Hand-over after the visit to a plate shop that welds tank floors and decks. They run their own machines and pay for every repair, so they first asked what wears and how it is changed.

They need a motor-driven carriage that carries a MIG/MAG torch along a portable track, for butt welds in flat mild-steel plate. Volume is 300 a year, middle-priced.

**Work**
- One setting welds at least 1.4 m. No track piece is over 2 m (van) or 3.5 kg.
- Speed 100 to 999 mm/min; rated pull 157 N at the wheels.
- The seam lies 40 to 90 mm outside the track's edge. The welder trims the torch by 25 mm across and 25 mm in height while it runs.
- The torch tilts up to 15 degrees outward, and 8 degrees either way along the seam.

**Must fit**
- Their 500 A air-cooled torch, neck 16 mm. With its share of hose it weighs 2 kg, and the hose drags with 20 N. It must be insulated from the frame.
- The guide arms of their trackless carriages, bright flat bar 16 x 5 mm. With an arm fitted, this carriage runs on bare plate.
- 220 V mains, 30 W at most, and the welder's two-wire trigger lead.

**Handling**
- Held down on the track with at least 200 N. One hand frees it with no more than 80 N, also on bare plate.
- Carriage up to 10 kg without torch and track. With the torch off and upright settings, it goes into a 350 mm cube in the tool locker.

**Safety and surroundings**
- It ends drive and arc by itself when it meets a stop at either end. The stop button works even if the electronics hang, and nothing restarts after a power cut.
- Metal parts of the housing are earthed; no 1 mm wire can reach live parts.
- Indoors, with spatter and grinding dust.

The designer's answer:

The hose drags with only 20 N, but the rated pull is 157 N, so grip comes first. The carriage will weigh about 9.1 kg and the torch 2 kg, which is 109 N on the wheels. Even at a friction of 0.5 that gives 55 N. Something has to pull the carriage down. An electromagnet lets go in a power cut and eats into the 30 W, so I take permanent magnets that a lever lifts.

**Band, wheels and magnet**

A rail with a rack would give positive drive, but it is heavy and fills with spatter. I choose a flat steel band, 1,800 x 150 x 1.5 mm, with a 10 x 2 mm strip spot-welded along each edge. Its 37 holes of 44 mm save 0.66 kg (37 x 1,521 mm² x 1.5 mm x 7.85 g/cm³), and the band with its strips comes to 3.1 kg. A stop of bent 2 mm steel, 76 mm wide, is spot-welded across each end; the pair adds 0.14 kg. The tyres' treads run between the strips with 0.6 mm on each side, and their narrower shoulders pass 2 mm over them.

Four NdFeB blocks of 40 x 25 x 12 mm sit in a chequer under an 8 mm steel yoke, 7.5 mm above the band. I estimate 240 N through the band and 335 N on bare plate, both still to be tested. The belly cover runs just below the magnets, so it is stainless 304, which does not shunt them.

With 240 N from the magnet and 109 N of weight, 157 N of pull needs a friction of 0.45 if all four wheels drive. With one driven axle it would need about 0.9, more than I trust rubber on painted steel to give. So a chain joins the axles.

The release lever has an arm of 50 mm, and the grip is 258 mm from the pivot: 335 x 50 / 258 = 65 N. The lift is 12 mm. Lifting the carriage by the grip turns the lever the same way, so the magnet comes up first. Two ball plungers hold both positions. A hard push of 200 N puts 52 N m on the 14 mm shaft, so that is 42CrMo4.

**Getting the drive down to the axles**

A 6 W induction gear motor with a 120:1 head gives 2.7 N m at 14.2 rpm. Lying on the deck, it would take 152 of the 226 mm with its shaft, and still need a chain down through the deck. Upright, it takes 60 mm square and one bevel pair, 20 to 36 teeth. At the 52 mm tyres that makes 2.7 x 1.8 x 0.9 / 0.026 = 168 N, and 14.2 / 1.8 x π x 52 = 1,289 mm/min.

The pinion's teeth push with 332 N across and 56 N along. I don't want that on the gearhead's shaft, so the pinion has two 6802 bearings of its own, in the bore that also takes the gearhead's pilot. The lip under them opens to 22 mm, just enough for the 21.7 mm pinion to pass. The shaft slides into a D-shaped bore and gives torque only. The motor can then be lifted off while the pinion stays in its bore.

Each axle runs in two 6200 bearings. Evenly shared, a wheel carries at most (335 + 109) / 4 = 111 N. All 444 N on one wheel would put some 520 N on its bearing, whose static rating is about 2,400 N. The chain, ANSI 25 on 14 teeth, sees 168 / 2 x 26 / 14.3 = 153 N. An acetal shoe on two studs lifts its lower run off the belly cover and takes up wear.

Bearing seats, motor bore and magnet posts must agree with each other, so the chassis is one block of milled 6061. A folded frame would need machined inserts at each of these places, and 300 a year doesn't pay for a casting die. The price is that an axle's two seats are bored from opposite sides and must still line up.

**Placing the wire**

Trimming while the arc burns calls for screws, not clamps. I use two slides of the same make, one across and one upright, each with 32 mm of travel, an M10 screw and two 8 mm bars. Their housing is an extruded 6063 profile: 600 pieces of 86 mm are 52 m a year, and the die spares milling a deep channel each time.

The upright slide is the harder one. Torch and hose load it with 40 N at 159 mm from its middle, which puts 40 x 159 / 24 = 265 N on the bushes at each end of the block. At a friction of 0.1 that adds 53 N to some 52 N of weight and hose. With the friction of its collar, the screw then needs about 0.2 N m, or 10 N at the 40 mm knob. Its lead angle of 3 degrees is below the 6 degrees of a friction of 0.1, so it locks itself. A nylon-tipped screw against one bar takes up the play.

Longer slides could cover the whole range of seams, but they would hang further out. A slotted 5 mm steel plate gives another 50 mm of reach, set with a key. Together the torch axis goes from 19 to 101 mm outside the band. Two locked pivots set the angles, each a screw with a second screw in an arc slot.

The torch sits in a hinged aluminium clamp with a six-sided seat, closed by a handwheel. A phenolic plate and two bushes insulate it.

**Mains beside an arc**

The control box stands over the motor. Shell and side are coated steel; top and front are one bent aluminium panel. Bend reliefs are 0.8 mm and seams 0.2 mm. A stainless floor closes the part that overhangs the deck. The socket's earth pin goes to its own screw on the deck, and a second screw there earths the panel. A third, with a toothed washer, earths the floor.

Start pulls in a relay that holds itself and feeds the motor and trigger relays. Stop drops it without the controller, and so does a power cut. A sprung plunger at each end works a switch in the feed of the coil that drives toward it; the controller senses that and ends the arc. The carriage's own wiring ends at the sockets, and none of it crosses a moving joint. The panel's leads are 200 mm or longer, so it can lie before the open box while it is plugged in.

**Building and repairing it**

Lever, chain and magnet go in from below, the axles from the side. The slides follow as one unit on a doweled pedestal, then switches, pinion and motor, then belly cover and box. Wheels, guards, guide holder and torch clamp come last. Eight M3 screws open the belly for chain and tensioner. Wheels come off with one screw each, on the torch side after the guard. Bearings, bushes, chain, switches and gear motor are catalogue parts. Tyres, changed with their wheels, the chain's shoe and the slides' nuts wear too and are made to drawing. Axle bearings come out once the wheels, their keys, the bearing plates and the drive pins are off. How long all these last is to be tested.

**Check against the brief**

- Weld length: met, at least 1.4 m of travel. Between the end stops, 1,800 - 312 - 2 x 2 = 1,484 mm are left. Track: met as drawn, 1.8 m and 3.2 kg with its stops. With the magnets asked for below it may reach the full 3.5 kg, so it must then be weighed.
- Speed: the top is met, with 1,289 mm/min available on 60 Hz mains. On 50 Hz the motor turns at about 1,400 rpm, and a pinion of 18 teeth would give only some 950 mm/min. With 20 teeth it is 950 x 20 / 18 = 1,056 mm/min. This and the pull of 168 N lie within a tenth of their targets, so speed and pull must be measured on 50 Hz. Steady running at 100 mm/min is to be tested.
- Pull: missed on the track. The drive gives 168 N, enough for the target if the tyres grip with a friction of 0.45, which is to be tested. But the band lies loose, and I estimate that it slides on the plate at about 120 N. A snagged hose can drag it. For the full pull it needs a magnet at each end that holds it to the plate. The pair must add at least 157 - 120 = 37 N against sliding and may weigh 3.5 - 3.22 = 0.28 kg; its hold on scale and paint has to be worked out.
- Seam distance: met with the torch upright, 19 to 101 mm. Tilted 15 degrees outward, the wire lands some 36 mm further out, so seams nearer than about 55 mm are missed at that angle. There the cross slide stands at its inner end, and half of the 25 mm trim inward takes 55 + 12.5 = 68 mm. Question to the shop: for such welds, can the track lie at least 70 mm from the seam? Close in, the neck must be turned away from the grip.
- Trim: met in length, 32 mm on each slide, but at the 90 mm seam only 11 mm of it lie outward, 1.5 mm short of half the trim. The extension plate must reach that much further. For the whole height stroke the torch is first drawn up in its clamp; with the torch tilted, most of the height trim is upward, and whether half is left downward has to be worked out.
- Angles: met, 20 degrees outward on flat plate and 10 either way along the seam.
- Torch and trigger lead: met by the clamp's 16 mm seat and the two-pin socket. Insulation: 2 mm of phenolic, to be measured with metal dust on its edge. Guide arm: not shown to fit, as its painted channel is drawn at the bar's own 16 x 5 mm and needs clearance. The guide arm's inner end must stop within 45 mm of the holder, or it meets the front plunger's housing.
- Hold-down: 240 N estimated, to be tested. Release: 65 N against the magnet alone, pulled square to the arm. Detents, weight and friction come on top and may use up most of the margin to 80 N, so this is to be tested too.
- Mass: about 9.1 kg by my estimate, too close to 10 kg to call met until it is weighed. The set with track and torch comes to 12.7 kg, a kilogram over my own budget of 11.65 kg, and the band's magnets may add 0.28 kg.
- Locker: met, 312 mm over the plungers, 307 mm wide with the cross slide out, 296 mm high with the handle up.
- Power: 220 V x 0.1 A for the motor and 3 W for the electronics make about 25 W; to be measured.
- End of run: the switch cuts the drive directly and the arc through the controller, so switching is met while the controller runs. If it hangs, the arc burns on there, so the end switches must cut the trigger relay too. On a band without stops the welder would have to set a block, and if he forgot, the carriage would leave the band with its arc burning. So each end of the band has a fixed stop, wide enough to meet the plunger whichever way round the carriage stands. The plunger gives way at about 10 N, far below the 120 N at which the band slides. On bare plate the welder still sets a block, and if he forgets, the carriage runs on with its arc burning. That stays open: it needs a feeler for the plate's edge, or the shop must say how it makes sure of the block. The plunger has 2 mm, or 0.12 s at full speed. If the motor coasts longer, it pushes against the stop. To be tested.
- Stop button and restart: met by the circuit, whose holding relay needs no controller. The board's relays aren't in the model yet and must be placed before release.
- Earthing: met for chassis, panel, and the box's shell, side and floor. The stainless floor lies between painted faces, which would leave it unearthed, so it has a screw of its own into the deck.
- 1 mm wire: met at the box's own seams and slits. The slot cover leaves a gap into the drive room while the handle is swung over, and from there an open grommet of 9 mm bore would let such a wire into the box beside its four leads. So a membrane closes the grommet, with a 1.4 mm hole for each 1.2 mm lead, which leaves 0.2 mm. The leads go through it before their plug is crimped on. Whether a wire can be forced through the rubber is to be tested.
- Dust: shields and covers only, no seals. To be tested.
- Price: not costed, which has to be done before release.

**A band that still lies loose**

The model that follows doesn't have the magnets that hold the band to the plate. They hold up its release, and so do the other open points above, the shop's answers among them.

design.py (build123d, millimetres) builds the pieces and their assembly, and ends with product, the parts list, where each made piece names the folder of its shop programs. Its other words: bodies: what moves as one, the first standing still; joins: how the copies of a body hold; joints: a tree, each at 0 in the pose drawn; stops: copies that meet at the end of a range; loops: pins that close a linkage; couples: gears, screws, belts and cables; followers: pushed along until they touch; springs: their two ends; cables: drawn only; order: each copy with the way it comes from, and how far; show: about six seconds of the product at work; along: threaded on before the wire is fixed; bends: pressed aside as the other moves; carries: the load of its use; yearly: how many are made in a year; spec: the ratings, loads, sizes and flows of such a product; drives: what moves each axis; tools: tool points with their payload. Part 1 of 4:

FILE: design.py
"""Track-guided MIG/MAG welding carriage. X runs along the track, Y toward the torch, Z up from the work."""

import math

from build123d import *


X, Y, Z = Vector(1, 0, 0), Vector(0, 1, 0), Vector(0, 0, 1)
SIDES = (1, -1)
CUT = Mode.SUBTRACT

# ---------------------------------------------------------------- standards
PITCH = {3: 0.5, 4: 0.7, 5: 0.8, 6: 1.0, 8: 1.25, 10: 1.5}  # ISO 261 coarse
TAP_DRILL = {3: 2.5, 4: 3.3, 5: 4.2, 6: 5.0, 8: 6.8, 10: 8.5}
CLEAR = {3: 3.4, 4: 4.5, 5: 5.5, 6: 6.6, 8: 9.0}  # ISO 273 medium
CAP_HEAD = {3: (5.5, 2.5), 4: (7, 3), 5: (8.5, 4), 6: (10, 5)}  # ISO 4762: head, key
SUNK_HEAD = {3: (6.72, 2), 4: (8.96, 2.5)}  # ISO 10642: head, key
WASHER = {3: (3.2, 7, 0.5), 4: (4.3, 9, 0.8), 5: (5.3, 10, 1), 6: (6.4, 12, 1.6), 8: (8.4, 16, 1.6)}  # ISO 7089
BEARING_BORE, BEARING_D, BEARING_W = 10, 30, 9  # 6200ZZ
KEY_W, KEY_L, KEY_SEAT, KEY_WAY = 3, 12, 1.8, 1.4  # DIN 6885 A
SPRING_PIN_D = 3  # ISO 8752
DOWEL_D, DOWEL_SLIP_D, DOWEL_IN = 5, 5.05, 4.5  # ISO 2338, the hole of the piece that slips over it, and how far it enters the deck
CLINCH = {3: (4.2, 6.3, 1.5), 4: (5.4, 7.9, 2), 6: (8.7, 11, 4)}  # self-clinching nuts: hole, body, height
STANDOFF_D, STANDOFF_L, TOOTHED_T, TERMINAL_T = 4.2, 8, 0.5, 0.8
LEAD_IN, JOURNAL_GRIP, HUB_GRIP, BUSH_GRIP = 0.4, 0.005, 0.01, 0.04  # the axles' journals are k5, the pinion's hub m5; bushes are sold oversize for an H7 seat
POINT = 0.3  # height of a drill's point for each mm of diameter

# ---------------------------------------------------------------- track
TRACK_L, TRACK_W, TRACK_T, TRACK_X = 1800, 150, 1.5, 9
TRACK_HOLE, TRACK_PITCH, TRACK_ROW, TRACK_HOLES = 44, 94, 16, 19
TRACK_ROWS = ((TRACK_ROW, TRACK_HOLES), (-TRACK_ROW, TRACK_HOLES - 1))
STRIP_W, STRIP_T = 10, 2
TRACK_STOP, TRACK_STOP_T = (28, 35, 76), 2  # foot, height and width: it meets the plunger whichever way round the carriage stands

# ---------------------------------------------------------------- chassis
DECK_Z, DECK_T, BELLY_Z, CHEEK_Z = 67, 8, 8.5, 18
HALF_L, HALF_W, CORE_W, CORNER_R = 113, 73, 48, 3
CEILING = DECK_Z - DECK_T
CHEEK_X, WELL_R = (-33, 49), 8.5
ROOM_L, ROOM_W, ROOM_R = 107, 37, 6.5
BAY_X, BAY_W = (-30.5, 45), 70.5
PAD_X, PAD_Y = 88, 5  # pads for the end switches
COVER_L, COVER_T, COVER_R, COVER_EDGE = 219, 1.5, 1.5, 1
COVER_SCREWS = [(x, s * 42.5) for x in (-104, -40, 54, 104) for s in SIDES]
WIRE_HOLE, WIRE_HOLE_D = (-50, -22), 12
LEAD_HOLES, LEAD_HOLE_D = [(a * 1.8, b * 1.5) for a in SIDES for b in SIDES], 1.4  # in the grommet's membrane, for the end switches' leads of 1.2
CLIP_X, CLIP_Y, CLIP_DROP = (70, -20), 22, 4  # clips that keep the front switch's leads off the chain
REAR_CLIP = (-72, -27)  # keeps the rear switch's leads off the bevel gear and the axle
EARTH_AT, CAPACITOR_AT = [(-81, -42.5), (-55, -42.5)], (-68, -17)
FLOOR_EARTH_AT = (-68, -68.5)  # bonds the box's floor to the deck

# ---------------------------------------------------------------- travel drive
WHEEL_D, WHEEL_CORE_D, WHEEL_HUB_D, WHEEL_BOSS_D, TYRE_SIDE_D, TREAD_EDGE = 52, 40, 22, 16, 44, 0.8
WHEEL_BOSS_L, WHEEL_CORE_L, WHEEL_L, TREAD_W, WHEEL_CAP_T = 4, 12, 20, 12.5, 4
AXLE_Z = TRACK_T + WHEEL_D / 2
CHAIN_PITCH, CHAIN_SPAN, SPROCKET_TEETH, ROLLER_D, LINK_H = 6.35, 23, 14, 3.3, 5.8  # ANSI 25, 60 links
SPROCKET_R = CHAIN_PITCH / 2 / math.sin(math.pi / SPROCKET_TEETH)
REAR_X, WHEELBASE = -69, 145.9  # just under 23 pitches, so that the shortest new chain leaves the tensioner some slack
FRONT_X = REAR_X + WHEELBASE
AXLES = (REAR_X, FRONT_X)
AXLE_D, GEAR_BORE, SPROCKET_BORE, AXLE_PLAY, AXLE_HALF, KEY_Y = 16, 14, 12, 0.03, 67.4, 56  # a 6200 asks for a shoulder of 14.2
SUPPORT_WASHER = (10.1, 16, 1.2)  # DIN 988 SS 10x16: the bearing's shoulder at the thin end of the axle
BEARING_SEAT, BEARING_LIP_D = 9.4, 26  # the outer rings slide in H7 seats, between a lip and a plate
WHEEL_Y = CORE_W - 0.1  # outer face of the bearings, 0.2 of end play in all
RETAINER_T, RETAINER_R, RETAINER_HOLE, RETAINER_EAR, RETAINER_PITCH, RETAINER_TURN = 3, 18, 24, 6.5, 40, 35
CHAIN_Y, SPROCKET_PIN_Y, GEAR_PIN_Y = 32, 25.5, 1
SPROCKET_STOP_Y, GEAR_STOP_Y = 22, -3  # shoulders that line up the pin holes; the gear's takes its thrust
MODULE, PINION_TEETH, GEAR_TEETH, GEAR_FACE, BACKLASH = 1, 20, 36, 6, 0.14
SHAFT_Y, SHAFT_D, SHAFT_L, SHAFT_FLAT, SHAFT_FLAT_L = 17, 8, 32, 3, 25
MOTOR_SIDE, MOTOR_PCD, MOTOR_OFFSET, MOTOR_BOSS, MOTOR_BOSS_H = 60, 70, 10, 24, 3  # 60 mm frame gear motor
GEARHEAD_H, MOTOR_FLANGE, MOTOR_H = 40.5, 7, 120
MOTOR_Y = SHAFT_Y + MOTOR_OFFSET
MOTOR_HOLES = [(a * MOTOR_PCD / 8**0.5, b * MOTOR_PCD / 8**0.5) for a in SIDES for b in SIDES]
# The pinion runs in two 6802 under the gearhead's pilot. They take its 332 N across and 56 N along, and the gearhead's shaft only its torque
PINION_HUB_D, PINION_COLLAR_D, PINION_BEARING_W, PINION_SPACER, PINION_SHIM, PINION_FLOAT = 15, 17, 5, 5, 0.5, 0.1
PINION_LIP_D, PINION_RING_BORE, PINION_PAD_R, PINION_PLAY = 22, 21, 17, 0.08  # the pinion's teeth pass the lip
PINION_STACK = 2 * PINION_BEARING_W + PINION_SPACER
PINION_SEAT_Z = DECK_Z - MOTOR_BOSS_H - PINION_FLOAT - PINION_SHIM - PINION_STACK
# A channelled shoe on two studs lifts the chain's lower run. 10 mm more of lift take up 1 % of wear
CHAIN_LIFT, SHOE_X, SHOE_L, SHOE_FLAT, SHOE_WALL_L, SHOE_Z = 3.5, REAR_X + WHEELBASE / 2, 64, 52, 42, 10
SHOE_CHANNEL, SHOE_WALL, SHOE_WALL_Z, SHOE_LUG_Z = 9.6, 3, 21, (26, 33)
SHOE_STUD_Y, SHOE_STUD_PITCH, SHOE_STUD_L, SHOE_STUD_IN, SHOE_PAD_R = 46, 28, 40, 11, 7
SHOE_FLOOR = AXLE_Z - SPROCKET_R + CHAIN_LIFT - LINK_H / 2
SHOE_STUDS = [(SHOE_X + s * SHOE_STUD_PITCH / 2, SHOE_STUD_Y) for s in SIDES]

# ---------------------------------------------------------------- magnet release
PIVOT_Y, PIVOT_Z, PIVOT_D, PIVOT_X = -55.5, 36, 14, (-32, 43)
HUB_R, HANDLE_PIN_D = 11, 4  # eyes of bar and lever, and their ISO 8748 pins
BAR_X, BAR_T, BAR_W = -29, 6, 20
BAR_LEAN, BAR_KNEE, BAR_CRANK, BAR_ARM = 14, 116, 42, 150  # lean and length below the knee, then above it
SLOT_Y, SLOT_PLAY = (-68.5, -33), 1.3  # the shaft is pinned this far back, off the detents, then pushed home and locked by its collar
WIPER_X, WIPER_Y, WIPER_T = (-32, -16.5), (-70, -29.5), 1.5
GRIP_D, GRIP_L, GRIP_RIBS, GRIP_CORE_D, GRIP_CORE_L, GRIP_STUD = 26, 95, 10, 16, 90, 14
STUD_D, STUD_RELIEF_D, STUD_RELIEF_L = 8, 6.2, 2.5
HOLDER_T, HOLDER_R, BUSH_D, BUSH_L = 10, 12, 16, (10, 15)
REAR_HOLDER_LEG, FRONT_HOLDER_LEG = 14, 8  # the rear holder overhangs its screws, so its leg is deeper
REAR_HOLDER_X, REAR_HOLDER_SCREWS = -17.8, (-22, -2)
FRONT_HOLDER_X, FRONT_HOLDER_SCREWS = 37, (-52, -22)
REAR_HOLDER_DOWELS, FRONT_HOLDER_DOWELS, HOLDER_DOWEL_L = (-56, -12), (-62, -31), 10
HOLDER_DOWELS = [(REAR_HOLDER_X, y) for y in REAR_HOLDER_DOWELS] + [(FRONT_HOLDER_X, y) for y in FRONT_HOLDER_DOWELS]
SHAFT_SLOT = (2.5, 2)  # for a screwdriver, in line with the pin holes
FRONT_HOLDER_T, DETENT_GAP = 17, 0.4
DETENT_X = FRONT_HOLDER_X + HOLDER_T / 2 - FRONT_HOLDER_T
LEVER_T, LEVER_ARM, LEVER_SECTOR_R, LEVER_PIN_D, LEVER_PIN_L, LEVER_PIN_GRIP = 8, 50, 23.5, 6, 16, 0.03
LEVER_X = DETENT_X - DETENT_GAP - LEVER_T
DETENT_R, DETENT_ANGLES, DETENT_BALL, DETENT_L, DETENT_STROKE = 19, (35, -35), 6, 19, 2
SET_COLLAR_D, SET_COLLAR_L = 25, 12  # DIN 705 A 14
HOLD_DIMPLE, RELEASE_DIMPLE = 3, 4.4  # the deep pair holds 3 N m, against 2 N m from the lifted magnet and the handle
# Four blocks with their poles in a chequer pull 240 N on the plate under the band, 335 N with the wheels on bare plate, and 24 N when lifted.
# Their middle and the line of their posts lie under the lever's pin, so that it lifts the yoke squarely
MAGNET_AT, MAGNET_SIZE, MAGNET_GAP, MAGNET_Z, LIFT = (12, -6), (40, 25, 12), 0.2, 9, 12
YOKE_T, YOKE_EAR_R, POST_PITCH, POST_D, POST_L, POST_BOSS_R, FORK_SCREWS = 8, 7.5, 96, 6, 30, 8, (-18, 18)
YOKE_BUSH_D, YOKE_BUSH_L, YOKE_FLANGE_D, YOKE_FLANGE_T = 10, 16, 14, 2
BUSH_RELIEF_D, BUSH_RELIEF = 11, 0.5  # in the posts' bosses, so that the lifted bushes stand free
FORK_X, FORK_T, FORK_W, FORK_FOOT = 10.5, 10, 18, 5
YOKE_Z = MAGNET_Z + MAGNET_SIZE[2]
FORK_H = CEILING - LIFT - YOKE_Z - YOKE_T  # the bracket ends the lift against the deck, right over the lever's pin
POST_Z = YOKE_Z - YOKE_FLANGE_T
BOSS_Z = POST_Z + YOKE_BUSH_L + LIFT  # underside of the bosses for posts, pinion and tensioner
SWING = math.degrees(math.asin(LIFT / LEVER_ARM))
POSTS = [(MAGNET_AT[0] + s * POST_PITCH / 2, MAGNET_AT[1]) for s in SIDES]

# ---------------------------------------------------------------- end stops, guards, guide holder
PLUNGER_Y, PLUNGER_D, PLUNGER_OUT, PLUNGER_STROKE = -19, 9, 21, 2
NOSE_FLANGE, NOSE_D, NOSE_L, NOSE_SCREWS = (40, 20, 5), 18, 22, 15
NOSE_BORE, NOSE_DEPTH, STEM_D, SPRING_L = 12.5, 16, 5, 13
SWITCH_X, SWITCH_SIZE, SWITCH_BUTTON = 104.5, (15.9, 27.8, 10.3), 6  # miniature micro switch
SWITCH_HOLES = ((-2.8, -3.2), (-13.1, 19))  # from its button
SWITCH_SPACER = 8
PAD_Z = AXLE_Z + SWITCH_SIZE[2] / 2 + SWITCH_SPACER
GUARD_X, GUARD_GAP, GUARD_T, GUARD_L, GUARD_Z = (74, -77), 6, 2, 76, (14, 70)
GUARD_SCREWS, GUARD_SCREW_Z = (0, -22), 63
GUIDE_Y, GUIDE_Z, GUIDE_SIZE, GUIDE_COVER_T = 50, 44, (38, 32, 14), 5
GUIDE_CHANNEL, GUIDE_LUG, GUIDE_LUG_T = (16, 5), (-31, 4), 2.5
GUIDE_SCREWS = [(a * 14, b * 11.6) for a in SIDES for b in SIDES]
GUIDE_INNER_SCREW = (-8.5, 0)

# ---------------------------------------------------------------- control box, about the middle of its floor
BOX_X, BOX_W, BOX_L, BOX_H, SHEET, BEND_R = -74.5, 77, 154, 150, 1.5, 1.5
LIP, FOOT, SCREW_EDGE = 11.5, 13.5, 6
SLIT, SEAM = 0.8, 0.2  # bend reliefs and seams: no opening of the box passes a 1 mm wire
FLOOR_T, FLOOR_WINDOW = 1.2, (-25, 36, -64, 58)  # the floor closes the box where it overhangs the deck
SCREW_X = BOX_W / 2 - SCREW_EDGE
TOP_SCREWS, FRONT_SCREWS = (-25, 68), (6.5, 112)
BACK_SCREWS = (30, 120)
SIDE_NUTS, SHELL_NUTS = [(-31, 62), (-31, -62)], [(-13, 68), (24, 68)]
POT_AT, DIRECTION_AT, WELD_AT, START_AT, STOP_AT = (0, -45), (0, -14), (-19, 52), (-12, 13), (12, 13)
DISPLAY_AT, DISPLAY_SIZE, DISPLAY_BEZEL = (11.5, 51), (22.5, 14), 1.5
FUSE_Z, TRIGGER_Z, POWER_Z, POWER_SCREWS = 105, 83, 48, 13
EARTH_STUD_Z, EARTH_STUD_D = 19, 4  # pressed in flush
CONTROL_HOLE, POT_HOLE, TRIGGER_HOLE, POWER_HOLE = 12, 9, 16, 17
DIAL_R, DIAL_TICKS, DIAL_SWEEP, TICK = (12, 15), 11, 300, 0.3
BOARD_AT, BOARD_SIZE, BOARD_T, BOARD_R = (-34, 74), (76, 132), 1.6, 2
BOARD_HOLES = [(a * 33, b * 61) for a in SIDES for b in SIDES]
VH, XH, VH_HOLE = 7.92, 2.5, 1.7  # pin pitches: JST VH with every other pin left out, JST XH
PLUGS = {  # place on the board, turn, pins, pitch. No two are alike, and only mains and motor are on VH
    "Mains plug": ((-22, -50), 0, 2, VH),
    "Motor plug": ((14, -50), 0, 3, VH),
    "Tacho plug": ((26, 33), 0, 2, XH),
    "Trigger plug": ((-30, 22), 0, 3, XH),
    "End switch plug": ((-26, 35), 0, 4, XH),
    "Display plug": ((22, 46), 0, 5, XH),
    "Speed plug": ((-18, 46), 0, 6, XH),
    "Button plug": ((2, 46), 0, 7, XH),
}
PLUG_H = {VH: 16, XH: 10}

# ---------------------------------------------------------------- slides: x from the back to the open face, z toward the knob
SLIDE_T, SLIDE_W, SLIDE_L, SLIDE_R, CAP_T, STROKE = 25, 64, 86, 2, 7, 32
MOUTH_W, BACK_T, RELIEF_W, WEB_T = 45, 9, 18, 3.5
SLIDE_WALL = (SLIDE_W - MOUTH_W) / 2
CAP_SCREWS = [(x, s * y) for x, y in ((5, 16.5), (20, 26.5)) for s in SIDES]
SCREW_AXIS, SCREW_D, JOURNAL_D, SLIDE_BUSH_D, COLLAR_D = 12.5, 10, 8, 10, 13
RAIL_AT, RAIL_D, RAIL_SEAT, CAP_PAD, RAIL_PLAY, RUN_PLAY = (16, 13), 8, 4.3, 3, 0.03, 0.05
BLOCK_L, BLOCK_W, LEG_OUT, LEG_IN, LEG_SCREW, LEG_PITCH = 36, MOUTH_W - 0.8, 2, 16, 19, 24
BLOCK_BUSH_D, BLOCK_BUSH_L, NUT_D, NUT_L, NUT_GRIP = 10, 12, 13, 20, 0.03
GIB_L, GIB_HOLE = 5, 3  # a nylon-tipped screw on one bar takes up the play, and is set through the housing's wall
WAVE_T, WAVE_GAP = 0.5, 0.7  # DIN 137 A: draws the screw's collar against its bush
BLOCK_LOW = -SLIDE_L / 2 + CAP_PAD + BLOCK_L / 2
STRAP_W, STRAP_T, STRAP_SCREW = 31, 1, 10
KNOB_D, KNOB_H, KNOB_LOBES, KNOB_PIN_Z = 40, 24, 7, 7  # DIN 6336
KNOB_Z = SLIDE_L / 2 + CAP_T + WASHER[JOURNAL_D][2] + WAVE_GAP
CROSS_BACK, CROSS_Y, CROSS_Z, CROSS_PLATE_T = 110, -5, 118, 3
HEIGHT_Z, HEIGHT_BLOCK_Z = 140, 133
CROSS_PLATE_X = CROSS_BACK - SLIDE_T - LEG_OUT - CROSS_PLATE_T
HEIGHT_BACK = CROSS_PLATE_X - CROSS_PLATE_T - LEG_OUT - SLIDE_T
CROSS_PLATE_W, CROSS_PLATE_V = 52, (-24, 32)
SADDLE_EAR, SADDLE_ROWS, SADDLE_EDGE = 37.5, (-18, 2), 5.5  # each slide is built with its own plate, and four screws join the two
PEDESTAL_X, PEDESTAL_SCREWS = CROSS_BACK - SLIDE_T / 2, (-12, 12)
PEDESTAL_DOWELS, PEDESTAL_DOWEL_L = (-19.5, 4), 30
PEDESTAL_H = CROSS_Z - SLIDE_W / 2 - DECK_Z
PEDESTAL_BACK, PEDESTAL_FRONT, PEDESTAL_Y, PEDESTAL_FOOT, EYE_DROP, EYE_GAP = -12, 6.5, (-24, 20), 3, 10, 0.2
EYE = [(16.5, -24, 2), (27, -14, 2), (27, -2, 2), (18.5, 6, 3.5), (18.5, 20, 1)]
EYE_HOLE = [(9, -20, 2.7), (17, -20, 3), (23.5, -13, 3), (23.5, -3.5, 3), (13.5, 7, 3), (9, 7, 2.7)]

# ---------------------------------------------------------------- torch holder
WORK_Y, WORK_Z, WORK_RANGE, LOCK_R, LOCK_ANGLE, ARC_END = 94, 139, 45, 20.5, 52, 97
REACH_T, REACH_H, REACH_L, REACH_NOSE, REACH_SCREWS, REACH = 5, 56, 127, 3, 16, 50
BRACKET_T, BRACKET_R, BRACKET_OUT, BRACKET_L, BRACKET_H = 4, 4, 32, 58, 30
TILT_X, TILT_Z, TILT_LOCK_R, TILT_RANGE, LEAN = 5, 150, 21, 10, 4
SWIVEL_X, SWIVEL_T, SWIVEL_H, INSULATOR_T = (-12, 30), 12, 28, 2
JAW_SCREWS, INSULATOR_D, INSULATOR_SLEEVE, INSULATOR_BORE, INSULATOR_SEAT = [(8, 7.5), (8, -7.5)], 10, 6, 4.2, 7.5
TORCH_AT, TORCH_D = (4, 33), 16
JAW_H, JAW_GAP, JAW_BACK, JAW_LID, JAW_PIN_D, SEAT_RELIEF = 30, 2.5, -19, 15, 4, 2.5
HINGE_AT, KNUCKLE_R, TONGUE_H, BOLT_AT, BOLT_SLOT, BOLT_SLOT_DEPTH, BOLT_L = (-15, 4), 5, 10, (16, -8.2), 6.4, 15, 40
HANDWHEEL_D, HANDWHEEL_T, HANDWHEEL_HUB, HANDWHEEL_L = 39, 9, 22, 25
NECK_UP, NECK_R, NECK_BEND, NECK_ON, NECK_TURN, NECK_DOWN = 21, 55, 45, 43, 189, 58
NOZZLE_D, NOZZLE_TOP, NOZZLE_END = 22, 70, 140
TORCH_DROP, TORCH_LIFT = 9, NECK_DOWN - JAW_H / 2  # until its bend or its insulator meets the jaws


# ================================================================ modelling helpers
def on(point, normal=Z, across=None):
    """A place at point whose z looks along normal and whose x along across."""
    return Location(Plane(origin=point, z_dir=normal, x_dir=across))


def spots(normal, points):
    return Locations(*[on(p, normal) for p in points])


def polar(r, degrees, centre=(0, 0)):
    return centre[0] + r * math.cos(math.radians(degrees)), centre[1] + r * math.sin(math.radians(degrees))


def outline(corners):
    """A polygon; a corner (u, v, r) is rounded."""
    with BuildSketch() as shape:
        Polygon(*[c[:2] for c in corners], align=None)
        for u, v, r in [c for c in corners if len(c) == 3]:
            fillet(shape.vertices().sort_by_distance((u, v, 0))[0], r)
    return shape.sketch


def mirrored(half):
    """The corners of an outline that is symmetric about v = 0."""
    return half + [(c[0], -c[1], *c[2:]) for c in reversed(half)]


def panel(u0, u1, v0, v1, r):
    return outline([(u0, v0, r), (u1, v0, r), (u1, v1, r), (u0, v1, r)])


def prism(sketch, start, end, plane=Plane.XY, mode=Mode.ADD):
    extrude(plane.offset(start) * sketch, amount=end - start, dir=plane.z_dir, mode=mode)


def block(x0, x1, y0, y1, z0, z1, mode=Mode.ADD):
    with Locations((x0, y0, z0)):
        Box(x1 - x0, y1 - y0, z1 - z0, align=Align.MIN, mode=mode)


def rod(d, z0, z1, mode=Mode.ADD):
    with Locations((0, 0, (z0 + z1) / 2)):
        Cylinder(d / 2, z1 - z0, mode=mode)


def cone(d0, d1, z0, z1, mode=Mode.ADD):
    with Locations((0, 0, (z0 + z1) / 2)):
        Cone(d0 / 2, d1 / 2, z1 - z0, mode=mode)


def hexagon(flats, z0, z1, mode=Mode.ADD):
    prism(outline([polar(flats / 3**0.5, 60 * k) for k in range(6)]), z0, z1, mode=mode)


def turned(profile, mode=Mode.ADD):
    """Revolves a profile of (radius, z) about Z."""
    revolve(Plane.XZ * outline(profile), Axis.Z, mode=mode)


def fold(corner, u, v, leg_u, leg_v, length, t=SHEET, r=BEND_R):
    """A square bend in sheet: its outer corner starts at corner and runs along u x v; the legs point along u and v."""
    section = outline([(0, 0, r + t), (leg_u, 0), (leg_u, t), (t, t, r), (t, leg_v), (0, leg_v)])
    prism(section, min(length, 0), max(length, 0), Plane(origin=corner, x_dir=u, z_dir=u.cross(v)))


# Holes go in at the current locations, against their z.
def drilled(d, depth, through=True):
    rod(d, -depth, 0, CUT)
    if not through:
        cone(0, d, -depth - POINT * d, -depth, CUT)


def tapped(size, depth, through=False):
    rod(size, -depth, 0, CUT)
    if not through:
        core, deep = TAP_DRILL[size], depth + 2.5 * PITCH[size]
        rod(core, -deep, -depth, CUT)
        cone(0, core, -deep - POINT * core, -deep, CUT)


def reamed(d, depth, through=True):
    """An H7 hole with a lead-in; a blind one has a flat floor."""
    rod(d, -depth, 0, CUT)
    cone(d, d + 2 * LEAD_IN, -LEAD_IN, 0, CUT)


def doweled(d, depth):
    """A blind H7 hole for a pin that goes in so far."""
    core = round(d - 0.2, 1)
    rod(d, -depth - 0.5, 0, CUT)
    cone(d, d + 2 * LEAD_IN, -LEAD_IN, 0, CUT)
    rod(core, -depth - 1, 0, CUT)
    cone(0, core, -depth - 1 - POINT * core, -depth - 1, CUT)


def counterbored(d, depth):
    rod(d, -depth, 0, CUT)


def countersunk(size, depth):
    head = SUNK_HEAD[size][0]
    rod(CLEAR[size], -depth, 0, CUT)
    cone(CLEAR[size], head, (CLEAR[size] - head) / 2, 0, CUT)


# ================================================================ track
def make_track_band():
    with BuildPart() as band:
        with BuildSketch():
            Rectangle(TRACK_L, TRACK_W)
            for y, count in TRACK_ROWS:
                with Locations((0, y)), GridLocations(TRACK_PITCH, 0, count, 1):
                    Circle(TRACK_HOLE / 2, mode=CUT)
        extrude(amount=TRACK_T)
    return band.part


def make_track_strip():
    with BuildPart() as strip:
        Box(TRACK_L, STRIP_W, STRIP_T)
    return strip.part


def make_track_stop():
    """About the outer lower edge of its bend, which lies over the band's end."""
    foot, high, width = TRACK_STOP
    with BuildPart() as stop:
        fold((0, -width / 2, 0), -X, Z, foot, high, width, TRACK_STOP_T, TRACK_STOP_T)
    return stop.part


# ================================================================ chassis
def switch_screws(end):
    return [(end * (SWITCH_X + x), PLUNGER_Y + y) for x, y in SWITCH_HOLES]


def retainer_screws(x):
    return [polar(s * RETAINER_PITCH / 2, RETAINER_TURN, (x, AXLE_Z)) for s in SIDES]


def room_outline(switch_pads=False, pinion_pad=False):
    """The drive room with its two side bays; toward the ceiling, pads take its corners."""
    r, (rear, front) = ROOM_R, BAY_X
    bay = [(rear, ROOM_W, 2), (rear, BAY_W, r), (front, BAY_W, r), (front, ROOM_W, 2)]
    end = [(ROOM_L, ROOM_W, r)] + ([(ROOM_L, PAD_Y, r), (PAD_X, PAD_Y, 2), (PAD_X, -ROOM_W, r)] if switch_pads else [(ROOM_L, -ROOM_W, r)])
    x, y = REAR_X + PINION_PAD_R, SHAFT_Y - PINION_PAD_R
    tail = [(-PAD_X, -ROOM_W, r), (-PAD_X, y, r), (x, y, 12), (x, ROOM_W, r)] if pinion_pad else [(-u, v, k) for u, v, k in reversed(end)]
    return outline(bay + end + [(u, -v, k) for u, v, k in reversed(bay)] + tail)


def make_chassis():
    with BuildPart() as chassis:
        prism(panel(-HALF_L, HALF_L, -HALF_W, HALF_W, CORNER_R), CEILING, DECK_Z)
        prism(panel(-HALF_L, HALF_L, -CORE_W, CORE_W, CORNER_R), BELLY_Z, CEILING)
        rear, front = CHEEK_X  # the cheeks between the wheel wells
        cheeks = [(rear, CHEEK_Z), (front, CHEEK_Z), (front, CEILING, WELL_R), (front + 2 * WELL_R, CEILING), (front + 2 * WELL_R, DECK_Z),
                  (rear - 2 * WELL_R, DECK_Z), (rear - 2 * WELL_R, CEILING), (rear, CEILING, WELL_R)]
        prism(outline(cheeks), -HALF_W, HALF_W, Plane.XZ)
        prism(room_outline(), BELLY_Z, PAD_Z, mode=CUT)
        prism(room_outline(switch_pads=True), PAD_Z, BOSS_Z, mode=CUT)
        prism(room_outline(switch_pads=True, pinion_pad=True), BOSS_Z, CEILING, mode=CUT)
        with Locations(*POSTS):  # bosses for the magnet's posts
            rod(2 * POST_BOSS_R, BOSS_Z, CEILING)
        with BuildSketch(Plane.XY.offset(BOSS_Z)), Locations((SHOE_X, SHOE_STUD_Y)):  # pad for the tensioner
            SlotCenterToCenter(SHOE_STUD_PITCH, 2 * SHOE_PAD_R)
        extrude(amount=CEILING - BOSS_Z)
        prism(panel(BAR_X - SLOT_PLAY, BAR_X + BAR_T + SLOT_PLAY, *SLOT_Y, 2.7), CEILING - 0.5, DECK_Z, mode=CUT)

        with spots(Z, [(REAR_X, SHAFT_Y, DECK_Z)]):  # one bore for the gearhead's pilot and the pinion's bearings
            reamed(MOTOR_BOSS, DECK_Z - PINION_SEAT_Z, through=False)
            counterbored(PINION_LIP_D, DECK_Z - BOSS_Z + 0.5)
        with spots(Z, [(REAR_X + x, MOTOR_Y + y, DECK_Z) for x, y in MOTOR_HOLES] + [(*p, DECK_Z) for p in (*EARTH_AT, FLOOR_EARTH_AT, CAPACITOR_AT)]):
            tapped(4, DECK_T + 1.5)
        with spots(Z, [(*WIRE_HOLE, DECK_Z)]):
            drilled(WIRE_HOLE_D, DECK_T)
        with spots(Z, [(BOX_X + x, y, DECK_Z) for x, y in SIDE_NUTS + SHELL_NUTS]):
            drilled(CLEAR[4], DECK_T)
        with spots(Z, [(x, y, DECK_Z) for x, ys in ((REAR_HOLDER_X, REAR_HOLDER_SCREWS), (FRONT_HOLDER_X, FRONT_HOLDER_SCREWS)) for y in ys]):
            drilled(CLEAR[5], DECK_T)
            counterbored(9.5, 5)
        with spots(Z, [(PEDESTAL_X, y, DECK_Z) for y in PEDESTAL_SCREWS]):
            drilled(CLEAR[5], DECK_T)
        with spots(Z, [(PEDESTAL_X, y, DECK_Z) for y in PEDESTAL_DOWELS]):
            doweled(DOWEL_SLIP_D, DOWEL_IN)

        with spots(-Z, [(PEDESTAL_X, PEDESTAL_SCREWS[0], PAD_Z)]):
            counterbored(10, CEILING - PAD_Z)
        with spots(-Z, [(x, y, BELLY_Z) for x, y in COVER_SCREWS]):
            tapped(3, 6.5)
        with spots(-Z, [(x, y, PAD_Z) for end in SIDES for x, y in switch_screws(end)]):
            tapped(3, 7.6)
        with spots(-Z, [(x, y, BOSS_Z) for x, y in POSTS + SHOE_STUDS]):
            tapped(5, 13.2)
        with spots(-Z, [(x, y, BOSS_Z) for x, y in POSTS]):  # pilots of the posts
            counterbored(POST_D, POST_Z + POST_L - BOSS_Z)
            counterbored(BUSH_RELIEF_D, BUSH_RELIEF)
        with spots(-Z, [(x, y, CEILING) for x, y in HOLDER_DOWELS]):
            doweled(DOWEL_SLIP_D, DOWEL_IN)

        for s in SIDES:
            with spots(s * Y, [(x, s * CORE_W, AXLE_Z) for x in AXLES]):  # 6200 bearing seats
                reamed(BEARING_D, BEARING_SEAT, through=False)
                counterbored(BEARING_LIP_D, CORE_W - ROOM_W + 0.5)
            with spots(s * Y, [(x, s * CORE_W, z) for axle in AXLES for x, z in retainer_screws(axle)]):
                tapped(3, 6)
            with spots(s * X, [(s * HALF_L, PLUNGER_Y, AXLE_Z)]):
                drilled(STEM_D + 0.5, HALF_L - ROOM_L)
            with spots(s * X, [(s * HALF_L, PLUNGER_Y + k * NOSE_SCREWS, AXLE_Z) for k in SIDES]):
                tapped(4, 8, through=True)
        with spots(Y, [(x + k, HALF_W, GUARD_SCREW_Z) for x in GUARD_X for k in GUARD_SCREWS]):
            tapped(4, 9.6)
        with spots(X, [(HALF_L, GUIDE_Y + u, GUIDE_Z + v) for u, v in (GUIDE_LUG, GUIDE_INNER_SCREW)]):
            tapped(6, 9.5)
        with spots(-X, [(CHEEK_X[0], PIVOT_Y, PIVOT_Z)]):  # way in for the handle shaft
            drilled(PIVOT_D + 0.5, BAY_X[0] - CHEEK_X[0])
    return chassis.part


def make_bottom_cover():
    (rear, front), step, knee = CHEEK_X, CHEEK_Z - BELLY_Z, COVER_T + COVER_R
    riser = CORE_W + COVER_R
    with BuildPart() as cover:
        prism(panel(-COVER_L / 2, COVER_L / 2, -CORE_W + 0.5, CORE_W - 0.5, 2), 0, COVER_T)
        for s in SIDES:  # a joggled flap under each side bay
            flap = [(s * (CORE_W - 1), 0), (s * (riser + COVER_T), 0, knee), (s * (riser + COVER_T), step, COVER_R), (s * (HALF_W - COVER_EDGE), step),
                    (s * (HALF_W - COVER_EDGE), step + COVER_T), (s * riser, step + COVER_T, knee), (s * riser, COVER_T, COVER_R), (s * (CORE_W - 1), COVER_T)]
            prism(outline(flap), rear + COVER_EDGE, front - COVER_EDGE, Plane.YZ)
        with Locations(*COVER_SCREWS):
            rod(CLEAR[3], 0, COVER_T, CUT)
    return cover.part


def make_spatter_guard():
    low, top = (z - GUARD_SCREW_Z for z in GUARD_Z)
    with BuildPart() as guard:
        prism(outline([(-GUARD_L / 2, low, 3), (GUARD_L / 2, low, 3), (GUARD_L / 2, top, 3), (-GUARD_L / 2, top, 1)]), 0, GUARD_T)
        with Locations(*[(x, 0) for x in GUARD_SCREWS]):
            rod(CLEAR[4], 0, GUARD_T, CUT)
    return guard.part


def make_guide_holder():
    (w, h, t), (channel_h, channel_t), (u, v) = GUIDE_SIZE, GUIDE_CHANNEL, GUIDE_LUG
    with BuildPart() as holder:
        prism(panel(-w / 2, w / 2, -h / 2, h / 2, 0.5), GUIDE_LUG_T, t)
        lug = [(-w / 2, v + 6.5, 4.2), (u - 6.5, v + 6.5, 6), (u - 6.5, v - 6.5, 6), (-w / 2, v - 6.5, 4.2)]
        prism(outline([(w / 2, -h / 2, 0.5), (w / 2, h / 2, 0.5), (-w / 2, h / 2, 0.5), *lug, (-w / 2, -h / 2, 0.5)]), 0, GUIDE_LUG_T)
        block(-w / 2, w / 2, -channel_h / 2, channel_h / 2, t - channel_t, t, CUT)  # takes the guide arm of the trackless carriage
        with Locations((u, v, GUIDE_LUG_T)):
            drilled(CLEAR[6], GUIDE_LUG_T)
        with Locations((*GUIDE_INNER_SCREW, t - channel_t)):
            drilled(CLEAR[6], t - channel_t)
            counterbored(11, t - channel_t - GUIDE_LUG_T)
        with Locations(*[(*p, t) for p in GUIDE_SCREWS]):
            tapped(3, 6)
    return holder.part


def make_guide_cover():
    w, h, _ = GUIDE_SIZE
    with BuildPart() as cover:
        prism(panel(-w / 2, w / 2, -h / 2, h / 2, 0.5), 0, GUIDE_COVER_T)
        with Locations(*[(*p, GUIDE_COVER_T) for p in GUIDE_SCREWS]):
            countersunk(3, GUIDE_COVER_T)
        with Locations((0, 0, GUIDE_COVER_T)):
            tapped(5, GUIDE_COVER_T, through=True)
    return cover.part


# ================================================================ axles and wheels
def axle_ends():
    """The ground faces on each side of the axle's body: wheel seat and journal, then the seats of gear and sprocket, journal and wheel seat."""
    body, journal, shoulder = AXLE_D / 2, (BEARING_BORE + JOURNAL_GRIP) / 2, WHEEL_Y - BEARING_W
    gear, sprocket, wheel = ((d - AXLE_PLAY) / 2 for d in (GEAR_BORE, SPROCKET_BORE, BEARING_BORE))
    end, washer = [(journal, WHEEL_Y - 0.3), (wheel, WHEEL_Y), (wheel, AXLE_HALF - 0.5), (wheel - 0.5, AXLE_HALF)], shoulder - SUPPORT_WASHER[2]
    short = [(r, -z) for r, z in reversed([(body, shoulder - 0.3), (body - 0.3, shoulder), (journal, shoulder), *end])]
    long = [(body, GEAR_STOP_Y - 0.3), (body - 0.3, GEAR_STOP_Y), (gear, GEAR_STOP_Y), (gear, SPROCKET_STOP_Y - 0.3), (gear - 0.3, SPROCKET_STOP_Y),
            (sprocket, SPROCKET_STOP_Y), (sprocket, washer - 0.2), (sprocket - 0.2, washer), (journal, washer), *end]
    return short, long


def make_axle():
    short, long = axle_ends()
    with BuildPart() as axle:
        turned([(0, -AXLE_HALF), *short, *long, (0, AXLE_HALF)])
        for s in SIDES:
            with BuildSketch(Plane.YZ.offset(BEARING_BORE / 2 - KEY_SEAT)), Locations((0, s * KEY_Y)):
                SlotOverall(KEY_L + 0.1, KEY_W, rotation=90)
            extrude(amount=KEY_W, mode=CUT)
            with spots(s * Z, [(0, 0, s * AXLE_HALF)]):
                tapped(4, 9)
        for seat, z in ((SPROCKET_BORE, SPROCKET_PIN_Y), (GEAR_BORE, GEAR_PIN_Y)):
            with spots(X, [(seat / 2, 0, z)]):
                drilled(SPRING_PIN_D, seat)
    return axle.part


def make_bearing_plate():
    with BuildPart() as plate:
        with BuildSketch():
            Circle(RETAINER_R)
            SlotCenterToCenter(RETAINER_PITCH, 2 * RETAINER_EAR)
            Circle(RETAINER_HOLE / 2, mode=CUT)
        extrude(amount=RETAINER_T)
        with Locations((0, 0, RETAINER_T)), GridLocations(RETAINER_PITCH, 0, 2, 1):
            countersunk(3, RETAINER_T)
    return plate.part


def make_wheel_centre():
    bore, rim = BEARING_BORE / 2, WHEEL_BOSS_L + WHEEL_CORE_L
    with BuildPart() as centre:
        turned([(bore + LEAD_IN, 0), (WHEEL_BOSS_D / 2, 0), (WHEEL_BOSS_D / 2, WHEEL_BOSS_L), (WHEEL_CORE_D / 2, WHEEL_BOSS_L), (WHEEL_CORE_D / 2, rim),
                (WHEEL_HUB_D / 2, rim), (WHEEL_HUB_D / 2, WHEEL_L), (bore, WHEEL_L), (bore, LEAD_IN)])
        block(0, bore + KEY_WAY, -KEY_W / 2, KEY_W / 2, 0, WHEEL_L, CUT)
    return centre.part


def tyre_profile():
    inner, outer, rim = WHEEL_BOSS_L, WHEEL_BOSS_L + TREAD_W, WHEEL_BOSS_L + WHEEL_CORE_L
    return [(WHEEL_CORE_D / 2, inner), (WHEEL_D / 2, inner, TREAD_EDGE), (WHEEL_D / 2, outer, TREAD_EDGE), (TYRE_SIDE_D / 2, outer, 0.6), (TYRE_SIDE_D / 2, WHEEL_L, 1.5),
            (WHEEL_HUB_D / 2, WHEEL_L), (WHEEL_HUB_D / 2, rim), (WHEEL_CORE_D / 2, rim)]


def make_tyre():  # bonded to the wheel centre
    with BuildPart() as tyre:
        turned(tyre_profile())
    return tyre.part


def make_wheel_cap():
    r, t = WHEEL_HUB_D / 2, WHEEL_CAP_T
    with BuildPart() as cap:
        turned([(0, 0), (r, 0), (r, t - 1), (r - 1, t), (0, t)])
        with Locations((0, 0, t)):
            countersunk(4, t)
    return cap.part


def make_chain_tensioner():
    """About the middle of the chain's lower run, at the height of the work."""
    half, flat, wall, (low, high) = SHOE_L / 2, SHOE_FLAT / 2, SHOE_WALL_L / 2, SHOE_LUG_Z
    side, stud = SHOE_CHANNEL / 2, SHOE_STUD_Y - CHAIN_Y
    ski = [(half, SHOE_Z, 0.5), (half, SHOE_Z + 1.5), (flat, SHOE_FLOOR, 8), (wall, SHOE_FLOOR, 3.2), (wall, high, 2)]
    with BuildPart() as shoe:
        prism(outline(ski + [(-c[0], *c[1:]) for c in reversed(ski)]), -stud - 6, side + SHOE_WALL, Plane.XZ)
        block(-half, half, side + SHOE_WALL, stud + 6, SHOE_Z, low, CUT)  # under the lug
        block(-half, half, -side, side, SHOE_FLOOR, high, CUT)  # the channel
        block(-half, half, -side - SHOE_WALL, -side, SHOE_WALL_Z, high, CUT)  # over the wall that faces the magnets
        with Locations((0, stud, high)), GridLocations(SHOE_STUD_PITCH, 0, 2, 1):
            drilled(CLEAR[5], high - low)
    return shoe.part


# ================================================================ bought drive parts
def make_gear_motor():
    half, flange = MOTOR_SIDE / 2, GEARHEAD_H + MOTOR_FLANGE
    with BuildPart() as motor:
        prism(panel(-half, half, -half, half, 4), 0, GEARHEAD_H - 0.5)
        rod(MOTOR_SIDE - 2, GEARHEAD_H - 0.5, GEARHEAD_H)
        prism(panel(-half, half, -half, half, 4), GEARHEAD_H, flange)
        turned([(0, flange), (half - 0.3, flange), (half - 0.3, MOTOR_H - 14, 3), (21, MOTOR_H - 14), (21, MOTOR_H, 2), (0, MOTOR_H)])  # motor and tachogenerator
        with Locations(*MOTOR_HOLES):
            rod(8, GEARHEAD_H - 0.5, GEARHEAD_H)
            rod(CLEAR[4], 0, flange, CUT)
        with Locations((0, -MOTOR_OFFSET)):
            rod(MOTOR_BOSS - 0.04, -MOTOR_BOSS_H, 0)
            rod(SHAFT_D + 0.04, -MOTOR_BOSS_H, 18.1, CUT)
        block(-6, 6, -half - 2, -half + 2, 66, 92)  # lead outlet
    return motor.part


def make_motor_shaft():
    with BuildPart() as shaft:
        turned([(0, -SHAFT_L), (SHAFT_D / 2 - 0.5, -SHAFT_L), (SHAFT_D / 2, 0.5 - SHAFT_L), (SHAFT_D / 2, 18), (0, 18)])
        block(SHAFT_FLAT, SHAFT_D, -SHAFT_D, SHAFT_D, -SHAFT_L, SHAFT_FLAT_L - SHAFT_L, CUT)
    return shaft.part


def bevel_teeth(teeth, mate, phase):
    """Rim and involute teeth of a straight bevel gear about Z, with the apex of its pitch cone at the origin."""
    slope, length = math.atan2(teeth, mate), MODULE * math.hypot(teeth, mate) / 2
    along, out = Vector(math.sin(slope), 0, math.cos(slope)), Vector(math.cos(slope), 0, -math.sin(slope))
    pitch_r, pressure, toe = MODULE * teeth / 2 / math.cos(slope), math.radians(20), 1 - GEAR_FACE / length
    involute = lambda a: math.tan(a) - a
    flank = []
    for high in (-1.4, -0.6, 0, 0.5, 1):
        r = pitch_r + high * MODULE
        half = (math.pi * MODULE - BACKLASH) / 4 / pitch_r + involute(pressure) - involute(math.acos(min(1, pitch_r * math.cos(pressure) / r)))
        flank.append((r * math.cos(half) - pitch_r, r * math.sin(half)))
    heel = [along * length + out * v + Y * u for v, u in mirrored(flank)]
    tooth = Solid.make_loft([Wire.make_polygon([p * k for p in heel]) for k in (0.995, toe + 0.005)], ruled=True)
    root = along * length - out * 1.25 * MODULE
    back = root - out * 1.2
    turned([(0, root.Z * toe), (root.X * toe, root.Z * toe), (root.X, root.Z), (back.X, back.Z), (0, back.Z)])
    with PolarLocations(0, teeth, start_angle=phase * 360 / teeth):
        add(tooth)
    return back.Z


def make_bevel_pinion():
    seat, flat_end = PINION_SEAT_Z - AXLE_Z, DECK_Z - SHAFT_L + SHAFT_FLAT_L - AXLE_Z - 1
    with BuildPart() as pinion:
        back = bevel_teeth(PINION_TEETH, GEAR_TEETH, 0)
        rod(PINION_COLLAR_D, back, seat)
        rod(PINION_HUB_D + HUB_GRIP, seat, seat + PINION_STACK)
        with BuildSketch():  # the D-shaped bore slides on the gearhead's shaft
            Circle((SHAFT_D + PINION_PLAY) / 2)
            with Locations((SHAFT_FLAT + PINION_PLAY / 2, 0)):
                Rectangle(SHAFT_D, SHAFT_D, align=(Align.MIN, Align.CENTER), mode=CUT)
        extrude(amount=flat_end, mode=CUT)
        rod(SHAFT_D + PINION_PLAY, flat_end, seat + PINION_STACK, CUT)
        cone(SHAFT_D, SHAFT_D + 2, seat + PINION_STACK - 1, seat + PINION_STACK, CUT)
    return pinion.part


def make_bevel_gear():
    with BuildPart() as gear:
        back = bevel_teeth(GEAR_TEETH, PINION_TEETH, 0.5)
        rod(20, back, SHAFT_Y - GEAR_STOP_Y)
        rod(GEAR_BORE, 0, 30, CUT)
        with spots(X, [(0, 0, SHAFT_Y - GEAR_PIN_Y)]):
            rod(SPRING_PIN_D, -11, 11, CUT)
    return gear.part


def make_sprocket():
    seat, pin_z = ROLLER_D / 2 + 0.08, SPROCKET_PIN_Y - CHAIN_Y
    with BuildPart() as sprocket:
        with BuildSketch():
            Circle(SPROCKET_R + 1.5)
            with PolarLocations(SPROCKET_R, SPROCKET_TEETH):
                Circle(seat, mode=CUT)
                Polygon(*mirrored([polar(seat, 118), (2.2, 3.2)]), align=None, mode=CUT)
        extrude(amount=1.4, both=True)
        rod(20, SPROCKET_STOP_Y - CHAIN_Y, -1.4)
        rod(SPROCKET_BORE, -12, 2, CUT)
        with spots(X, [(0, 0, pin_z)]):
            rod(SPRING_PIN_D, -11, 11, CUT)
    return sprocket.part


def make_chain():  # all links as one piece
    step, ramp = 360 / SPROCKET_TEETH, (WHEELBASE - SHOE_FLAT) / 2 - CHAIN_PITCH
    run = [k * WHEELBASE / CHAIN_SPAN for k in range(CHAIN_SPAN)]
    wrap = [k * step - 90 for k in range(SPROCKET_TEETH // 2)]
    upper = [(u, -SPROCKET_R) for u in run] + [polar(SPROCKET_R, a, (WHEELBASE, 0)) for a in wrap]
    lower = [(WHEELBASE - u, SPROCKET_R - CHAIN_LIFT * min(1, u / ramp, (WHEELBASE - u) / ramp)) for u in run] + [polar(SPROCKET_R, a + 180) for a in wrap]
    pins = [Vector(p) for p in upper + lower]
    links = [on((a + b) / 2, Z, b - a) for a, b in zip(pins, pins[1:] + pins[:1])]
    with BuildPart() as chain:
        for first, width, z in ((0, LINK_H, 1.6), (1, 5, 2.4)):  # inner and outer plates
            with BuildSketch(Plane.XY.offset(z), Plane.XY.offset(-z - 0.8)), Locations(*links[first::2]):
                SlotCenterToCenter(CHAIN_PITCH, width)
            extrude(amount=0.8)
        with Locations(*pins):
            Cylinder(ROLLER_D / 2, 3.2)
    return chain.part


# ================================================================ magnet release
BAR_KNEE_AT = polar(BAR_KNEE, 90 - BAR_LEAN)
GRIP_AT = polar(BAR_ARM, 90 - BAR_CRANK, BAR_KNEE_AT)


def make_handle_bar():
    with BuildPart() as bar:
        with BuildSketch():
            with BuildLine() as centre:
                FilletPolyline((0, 0), BAR_KNEE_AT, GRIP_AT, radius=BAR_W)
            add(Face(centre.wire().offset_2d(BAR_W / 2)))
            Circle(HUB_R)
        extrude(amount=BAR_T)
        with Locations((0, 0, BAR_T)):
            reamed(PIVOT_D, BAR_T)
        with Locations(GRIP_AT):
            rod(8.5, 0, BAR_T, CUT)
        with spots(-Y, [(0, -HUB_R, BAR_T / 2)]):
            drilled(HANDLE_PIN_D, 2 * HUB_R + 2, through=False)
    return bar.part


def make_grip_core():
    r, stud, relief = GRIP_CORE_D / 2, STUD_D / 2, STUD_RELIEF_D / 2
    with BuildPart() as core:
        turned([(0, -GRIP_STUD), (stud - 0.8, -GRIP_STUD), (stud, 0.8 - GRIP_STUD), (stud, -STUD_RELIEF_L), (relief, -STUD_RELIEF_L), (relief, 0),
                (r, 0), (r, GRIP_CORE_L - 1), (r - 1, GRIP_CORE_L), (0, GRIP_CORE_L)])
    return core.part


def make_grip():
    r = GRIP_D / 2
    with BuildPart() as grip:
        turned([(0, 0), (r - 0.5, 0), (r - 0.5, GRIP_L - 3), (r + 0.5, GRIP_L - 3, 0.8), (r + 0.5, GRIP_L, 0.8), (r - 0.5, GRIP_L), (r - 0.5, GRIP_L + r, r - 1), (0, GRIP_L + r)])
        with PolarLocations(r - 1.6, GRIP_RIBS):
            rod(4, 4, GRIP_L - 8)
        rod(GRIP_CORE_D - 0.5, 0, GRIP_CORE_L + 1, CUT)
    return grip.part


def make_slot_cover():
    lean, rise = math.radians(BAR_LEAN), DECK_Z - PIVOT_Z
    near, far = (PIVOT_Y + (rise + k * WIPER_T) * math.tan(lean) + s * BAR_W / 2 / math.cos(lean) for k, s in ((0, -1), (1, 1)))
    mid_x, mid_y = sum(WIPER_X) / 2, sum(WIPER_Y) / 2
    slit = BAR_X + BAR_T / 2 - mid_x
    with BuildPart() as cover:
        prism(panel(*(x - mid_x for x in WIPER_X), *(y - mid_y for y in WIPER_Y), 2), 0, WIPER_T)
        block(slit - BAR_T / 2 - 0.1, slit + BAR_T / 2 + 0.1, near - mid_y - 0.2, far - mid_y + 0.2, 0, WIPER_T, CUT)
        block(slit - 0.6, slit + 0.6, WIPER_Y[0] + 3 - mid_y, near - mid_y, 0, WIPER_T, CUT)  # the bar parts these lips as it swings
    return cover.part


def lever_holder(screws, lower, leg, thick):
    """A holder of the handle shaft, about that shaft: a leg under the deck, and the corners below it."""
    top, end = CEILING - PIVOT_Z, max(screws) - PIVOT_Y + 6
    prism(outline([(-HOLDER_R, top), (-HOLDER_R, -HOLDER_R, 6), *lower, (lower[-1][0], top - leg, 4.2), (end, top - leg, 1), (end, top)]), 0, thick)
    with Locations((0, 0, thick)):
        reamed(BUSH_D, thick)

def holder_dowels(places, z):
    with spots(Y, [(y - PIVOT_Y, CEILING - PIVOT_Z, z) for y in places]):
        doweled(DOWEL_D, HOLDER_DOWEL_L - DOWEL_IN)


def make_rear_lever_holder():
    with BuildPart() as holder:
        lever_holder(REAR_HOLDER_SCREWS, [(HOLDER_R + 4, -HOLDER_R, 6)], REAR_HOLDER_LEG, HOLDER_T)
        with spots(Y, [(y - PIVOT_Y, CEILING - PIVOT_Z, HOLDER_T / 2) for y in REAR_HOLDER_SCREWS]):
            tapped(5, REAR_HOLDER_LEG, through=True)
        holder_dowels(REAR_HOLDER_DOWELS, HOLDER_T / 2)
    return holder.part


def make_front_lever_holder():
    with BuildPart() as holder:
        lever_holder(FRONT_HOLDER_SCREWS, [(12, -18.5, 6), (23, -18.5, 7)], FRONT_HOLDER_LEG, FRONT_HOLDER_T)
        over_shaft, in_leg = [(y - PIVOT_Y, CEILING - PIVOT_Z, FRONT_HOLDER_X - DETENT_X) for y in FRONT_HOLDER_SCREWS]
        with spots(Y, [over_shaft]):
            tapped(5, 9)
        with spots(Y, [in_leg]):
            tapped(5, FRONT_HOLDER_LEG, through=True)
        holder_dowels(FRONT_HOLDER_DOWELS, FRONT_HOLDER_X - DETENT_X)
        with Locations(*[(*polar(DETENT_R, a), FRONT_HOLDER_T) for a in DETENT_ANGLES]):
            tapped(10, FRONT_HOLDER_T, through=True)
    return holder.part


def make_handle_shaft(slot=True):
    r, length = (PIVOT_D - RUN_PLAY) / 2, PIVOT_X[1] - PIVOT_X[0]
    with BuildPart() as shaft:
        turned([(0, 0), (r - 0.6, 0), (r, 0.6), (r, length - 0.6), (r - 0.6, length), (0, length)])
        if slot:
            block(-SHAFT_SLOT[0] / 2, SHAFT_SLOT[0] / 2, -r, r, 0, SHAFT_SLOT[1], CUT)
        with spots(-Y, [(0, -PIVOT_D / 2, x - PIVOT_X[0]) for x in (BAR_X + BAR_T / 2, LEVER_X + LEVER_T / 2)]):
            drilled(HANDLE_PIN_D, PIVOT_D)
    return shaft.part


def make_inner_lever():
    with BuildPart() as lever:
        hub = [(-HUB_R, HUB_R, HUB_R - 1), (-HUB_R, -HUB_R, HUB_R - 3), (5, -HUB_R, 3)]
        sector = [(*polar(LEVER_SECTOR_R, a), r) for a, r in ((-68, 3), (-45, 10), (-22, 10))] + [(LEVER_SECTOR_R - 1, 1.5, 3)]
        arm = [(LEVER_ARM, -6, 6), (LEVER_ARM + 7, -4, 3), (LEVER_ARM + 7, 5, 4), (16, 15.5, 12)]
        prism(outline(hub + sector + arm), 0, LEVER_T)
        with Locations((0, 0, LEVER_T)):
            reamed(PIVOT_D, LEVER_T)
        with Locations((LEVER_ARM, 0, LEVER_T)):
            reamed(LEVER_PIN_D - LEVER_PIN_GRIP, LEVER_T)
        for dimple, turn in ((HOLD_DIMPLE, 0), (RELEASE_DIMPLE, SWING)):
            with Locations(*[(*polar(DETENT_R, a - turn), LEVER_T) for a in DETENT_ANGLES]):
                drilled(dimple, 2, through=False)
        with spots(-Y, [(0, -HUB_R, LEVER_T / 2)]):
            drilled(HANDLE_PIN_D, 2 * HUB_R + 3)
    return lever.part


def make_magnet_yoke():
    length, width, ear = MAGNET_SIZE[0] + MAGNET_GAP, MAGNET_SIZE[1] + MAGNET_GAP, POST_PITCH / 2 + YOKE_EAR_R
    half = [(-ear, YOKE_EAR_R, 6), (-length, YOKE_EAR_R + 4, 4), (-length, width, 2), (length, width, 2), (length, YOKE_EAR_R + 4, 4), (ear, YOKE_EAR_R, 6)]
    with BuildPart() as yoke:
        prism(outline(mirrored(half)), 0, YOKE_T)
        with spots(-Z, [(s * POST_PITCH / 2, 0, 0) for s in SIDES]):
            reamed(YOKE_BUSH_D, YOKE_T)
        with spots(-Z, [(FORK_X - MAGNET_AT[0], y, 0) for y in FORK_SCREWS]):
            tapped(4, YOKE_T, through=True)
    return yoke.part


def make_slotted_bracket():
    pin = (PIVOT_Y + LEVER_ARM - MAGNET_AT[1], PIVOT_Z - YOKE_Z - YOKE_T)
    sweep = LEVER_ARM * (1 - math.cos(math.radians(SWING)))
    half = [(FORK_SCREWS[1] + 5, 0), (FORK_SCREWS[1] + 5, FORK_FOOT), (FORK_W / 2, FORK_FOOT, 3.2), (FORK_W / 2, FORK_H, 3)]
    with BuildPart() as bracket:
        prism(outline(half + [(-c[0], *c[1:]) for c in reversed(half)]), 0, FORK_T)
        with BuildSketch(), Locations((pin[0] - sweep / 2, pin[1])):
            SlotCenterToCenter(sweep + 1, LEVER_PIN_D + 0.08)
        extrude(amount=FORK_T, mode=CUT)
        with spots(Y, [(u, FORK_FOOT, FORK_T / 2) for u in FORK_SCREWS]):
            drilled(CLEAR[4], FORK_FOOT)
    return bracket.part


def make_magnet():
    with BuildPart() as magnet:
        Box(*MAGNET_SIZE, align=(Align.CENTER, Align.CENTER, Align.MIN))
        chamfer(magnet.edges(), 0.4)
    return magnet.part


def make_shoulder_screw():
    """ISO 7379, from the face under its head."""
    with BuildPart() as screw:
        rod(10, 0, 4.5)
        rod(POST_D - 0.02, -POST_L, 0)
        rod(5, -POST_L - 9.5, -POST_L)
        hexagon(3, 2, 4.5, CUT)
    return screw.part


def make_yoke_bush():
    with BuildPart() as bush:
        rod(YOKE_FLANGE_D, 0, YOKE_FLANGE_T)
        rod(YOKE_BUSH_D + BUSH_GRIP, YOKE_FLANGE_T, YOKE_BUSH_L)
        rod(POST_D + 0.04, 0, YOKE_BUSH_L, CUT)
    return bush.part


def make_ball_plunger():
    with BuildPart() as body:
        rod(10, 0, DETENT_L)
        rod(DETENT_BALL + 0.1, 0, DETENT_L - 6, CUT)
        hexagon(5, DETENT_L - 3.5, DETENT_L, CUT)
    return body.part


def make_ball():
    with BuildPart() as ball:
        Sphere(DETENT_BALL / 2)
    return ball.part


def make_set_collar():
    with BuildPart() as collar:
        rod(SET_COLLAR_D, 0, SET_COLLAR_L)
        rod(PIVOT_D, 0, SET_COLLAR_L, CUT)
        with spots(-Y, [(0, 0, SET_COLLAR_L / 2)]):
            rod(6, 0, SET_COLLAR_D, CUT)
    return collar.part
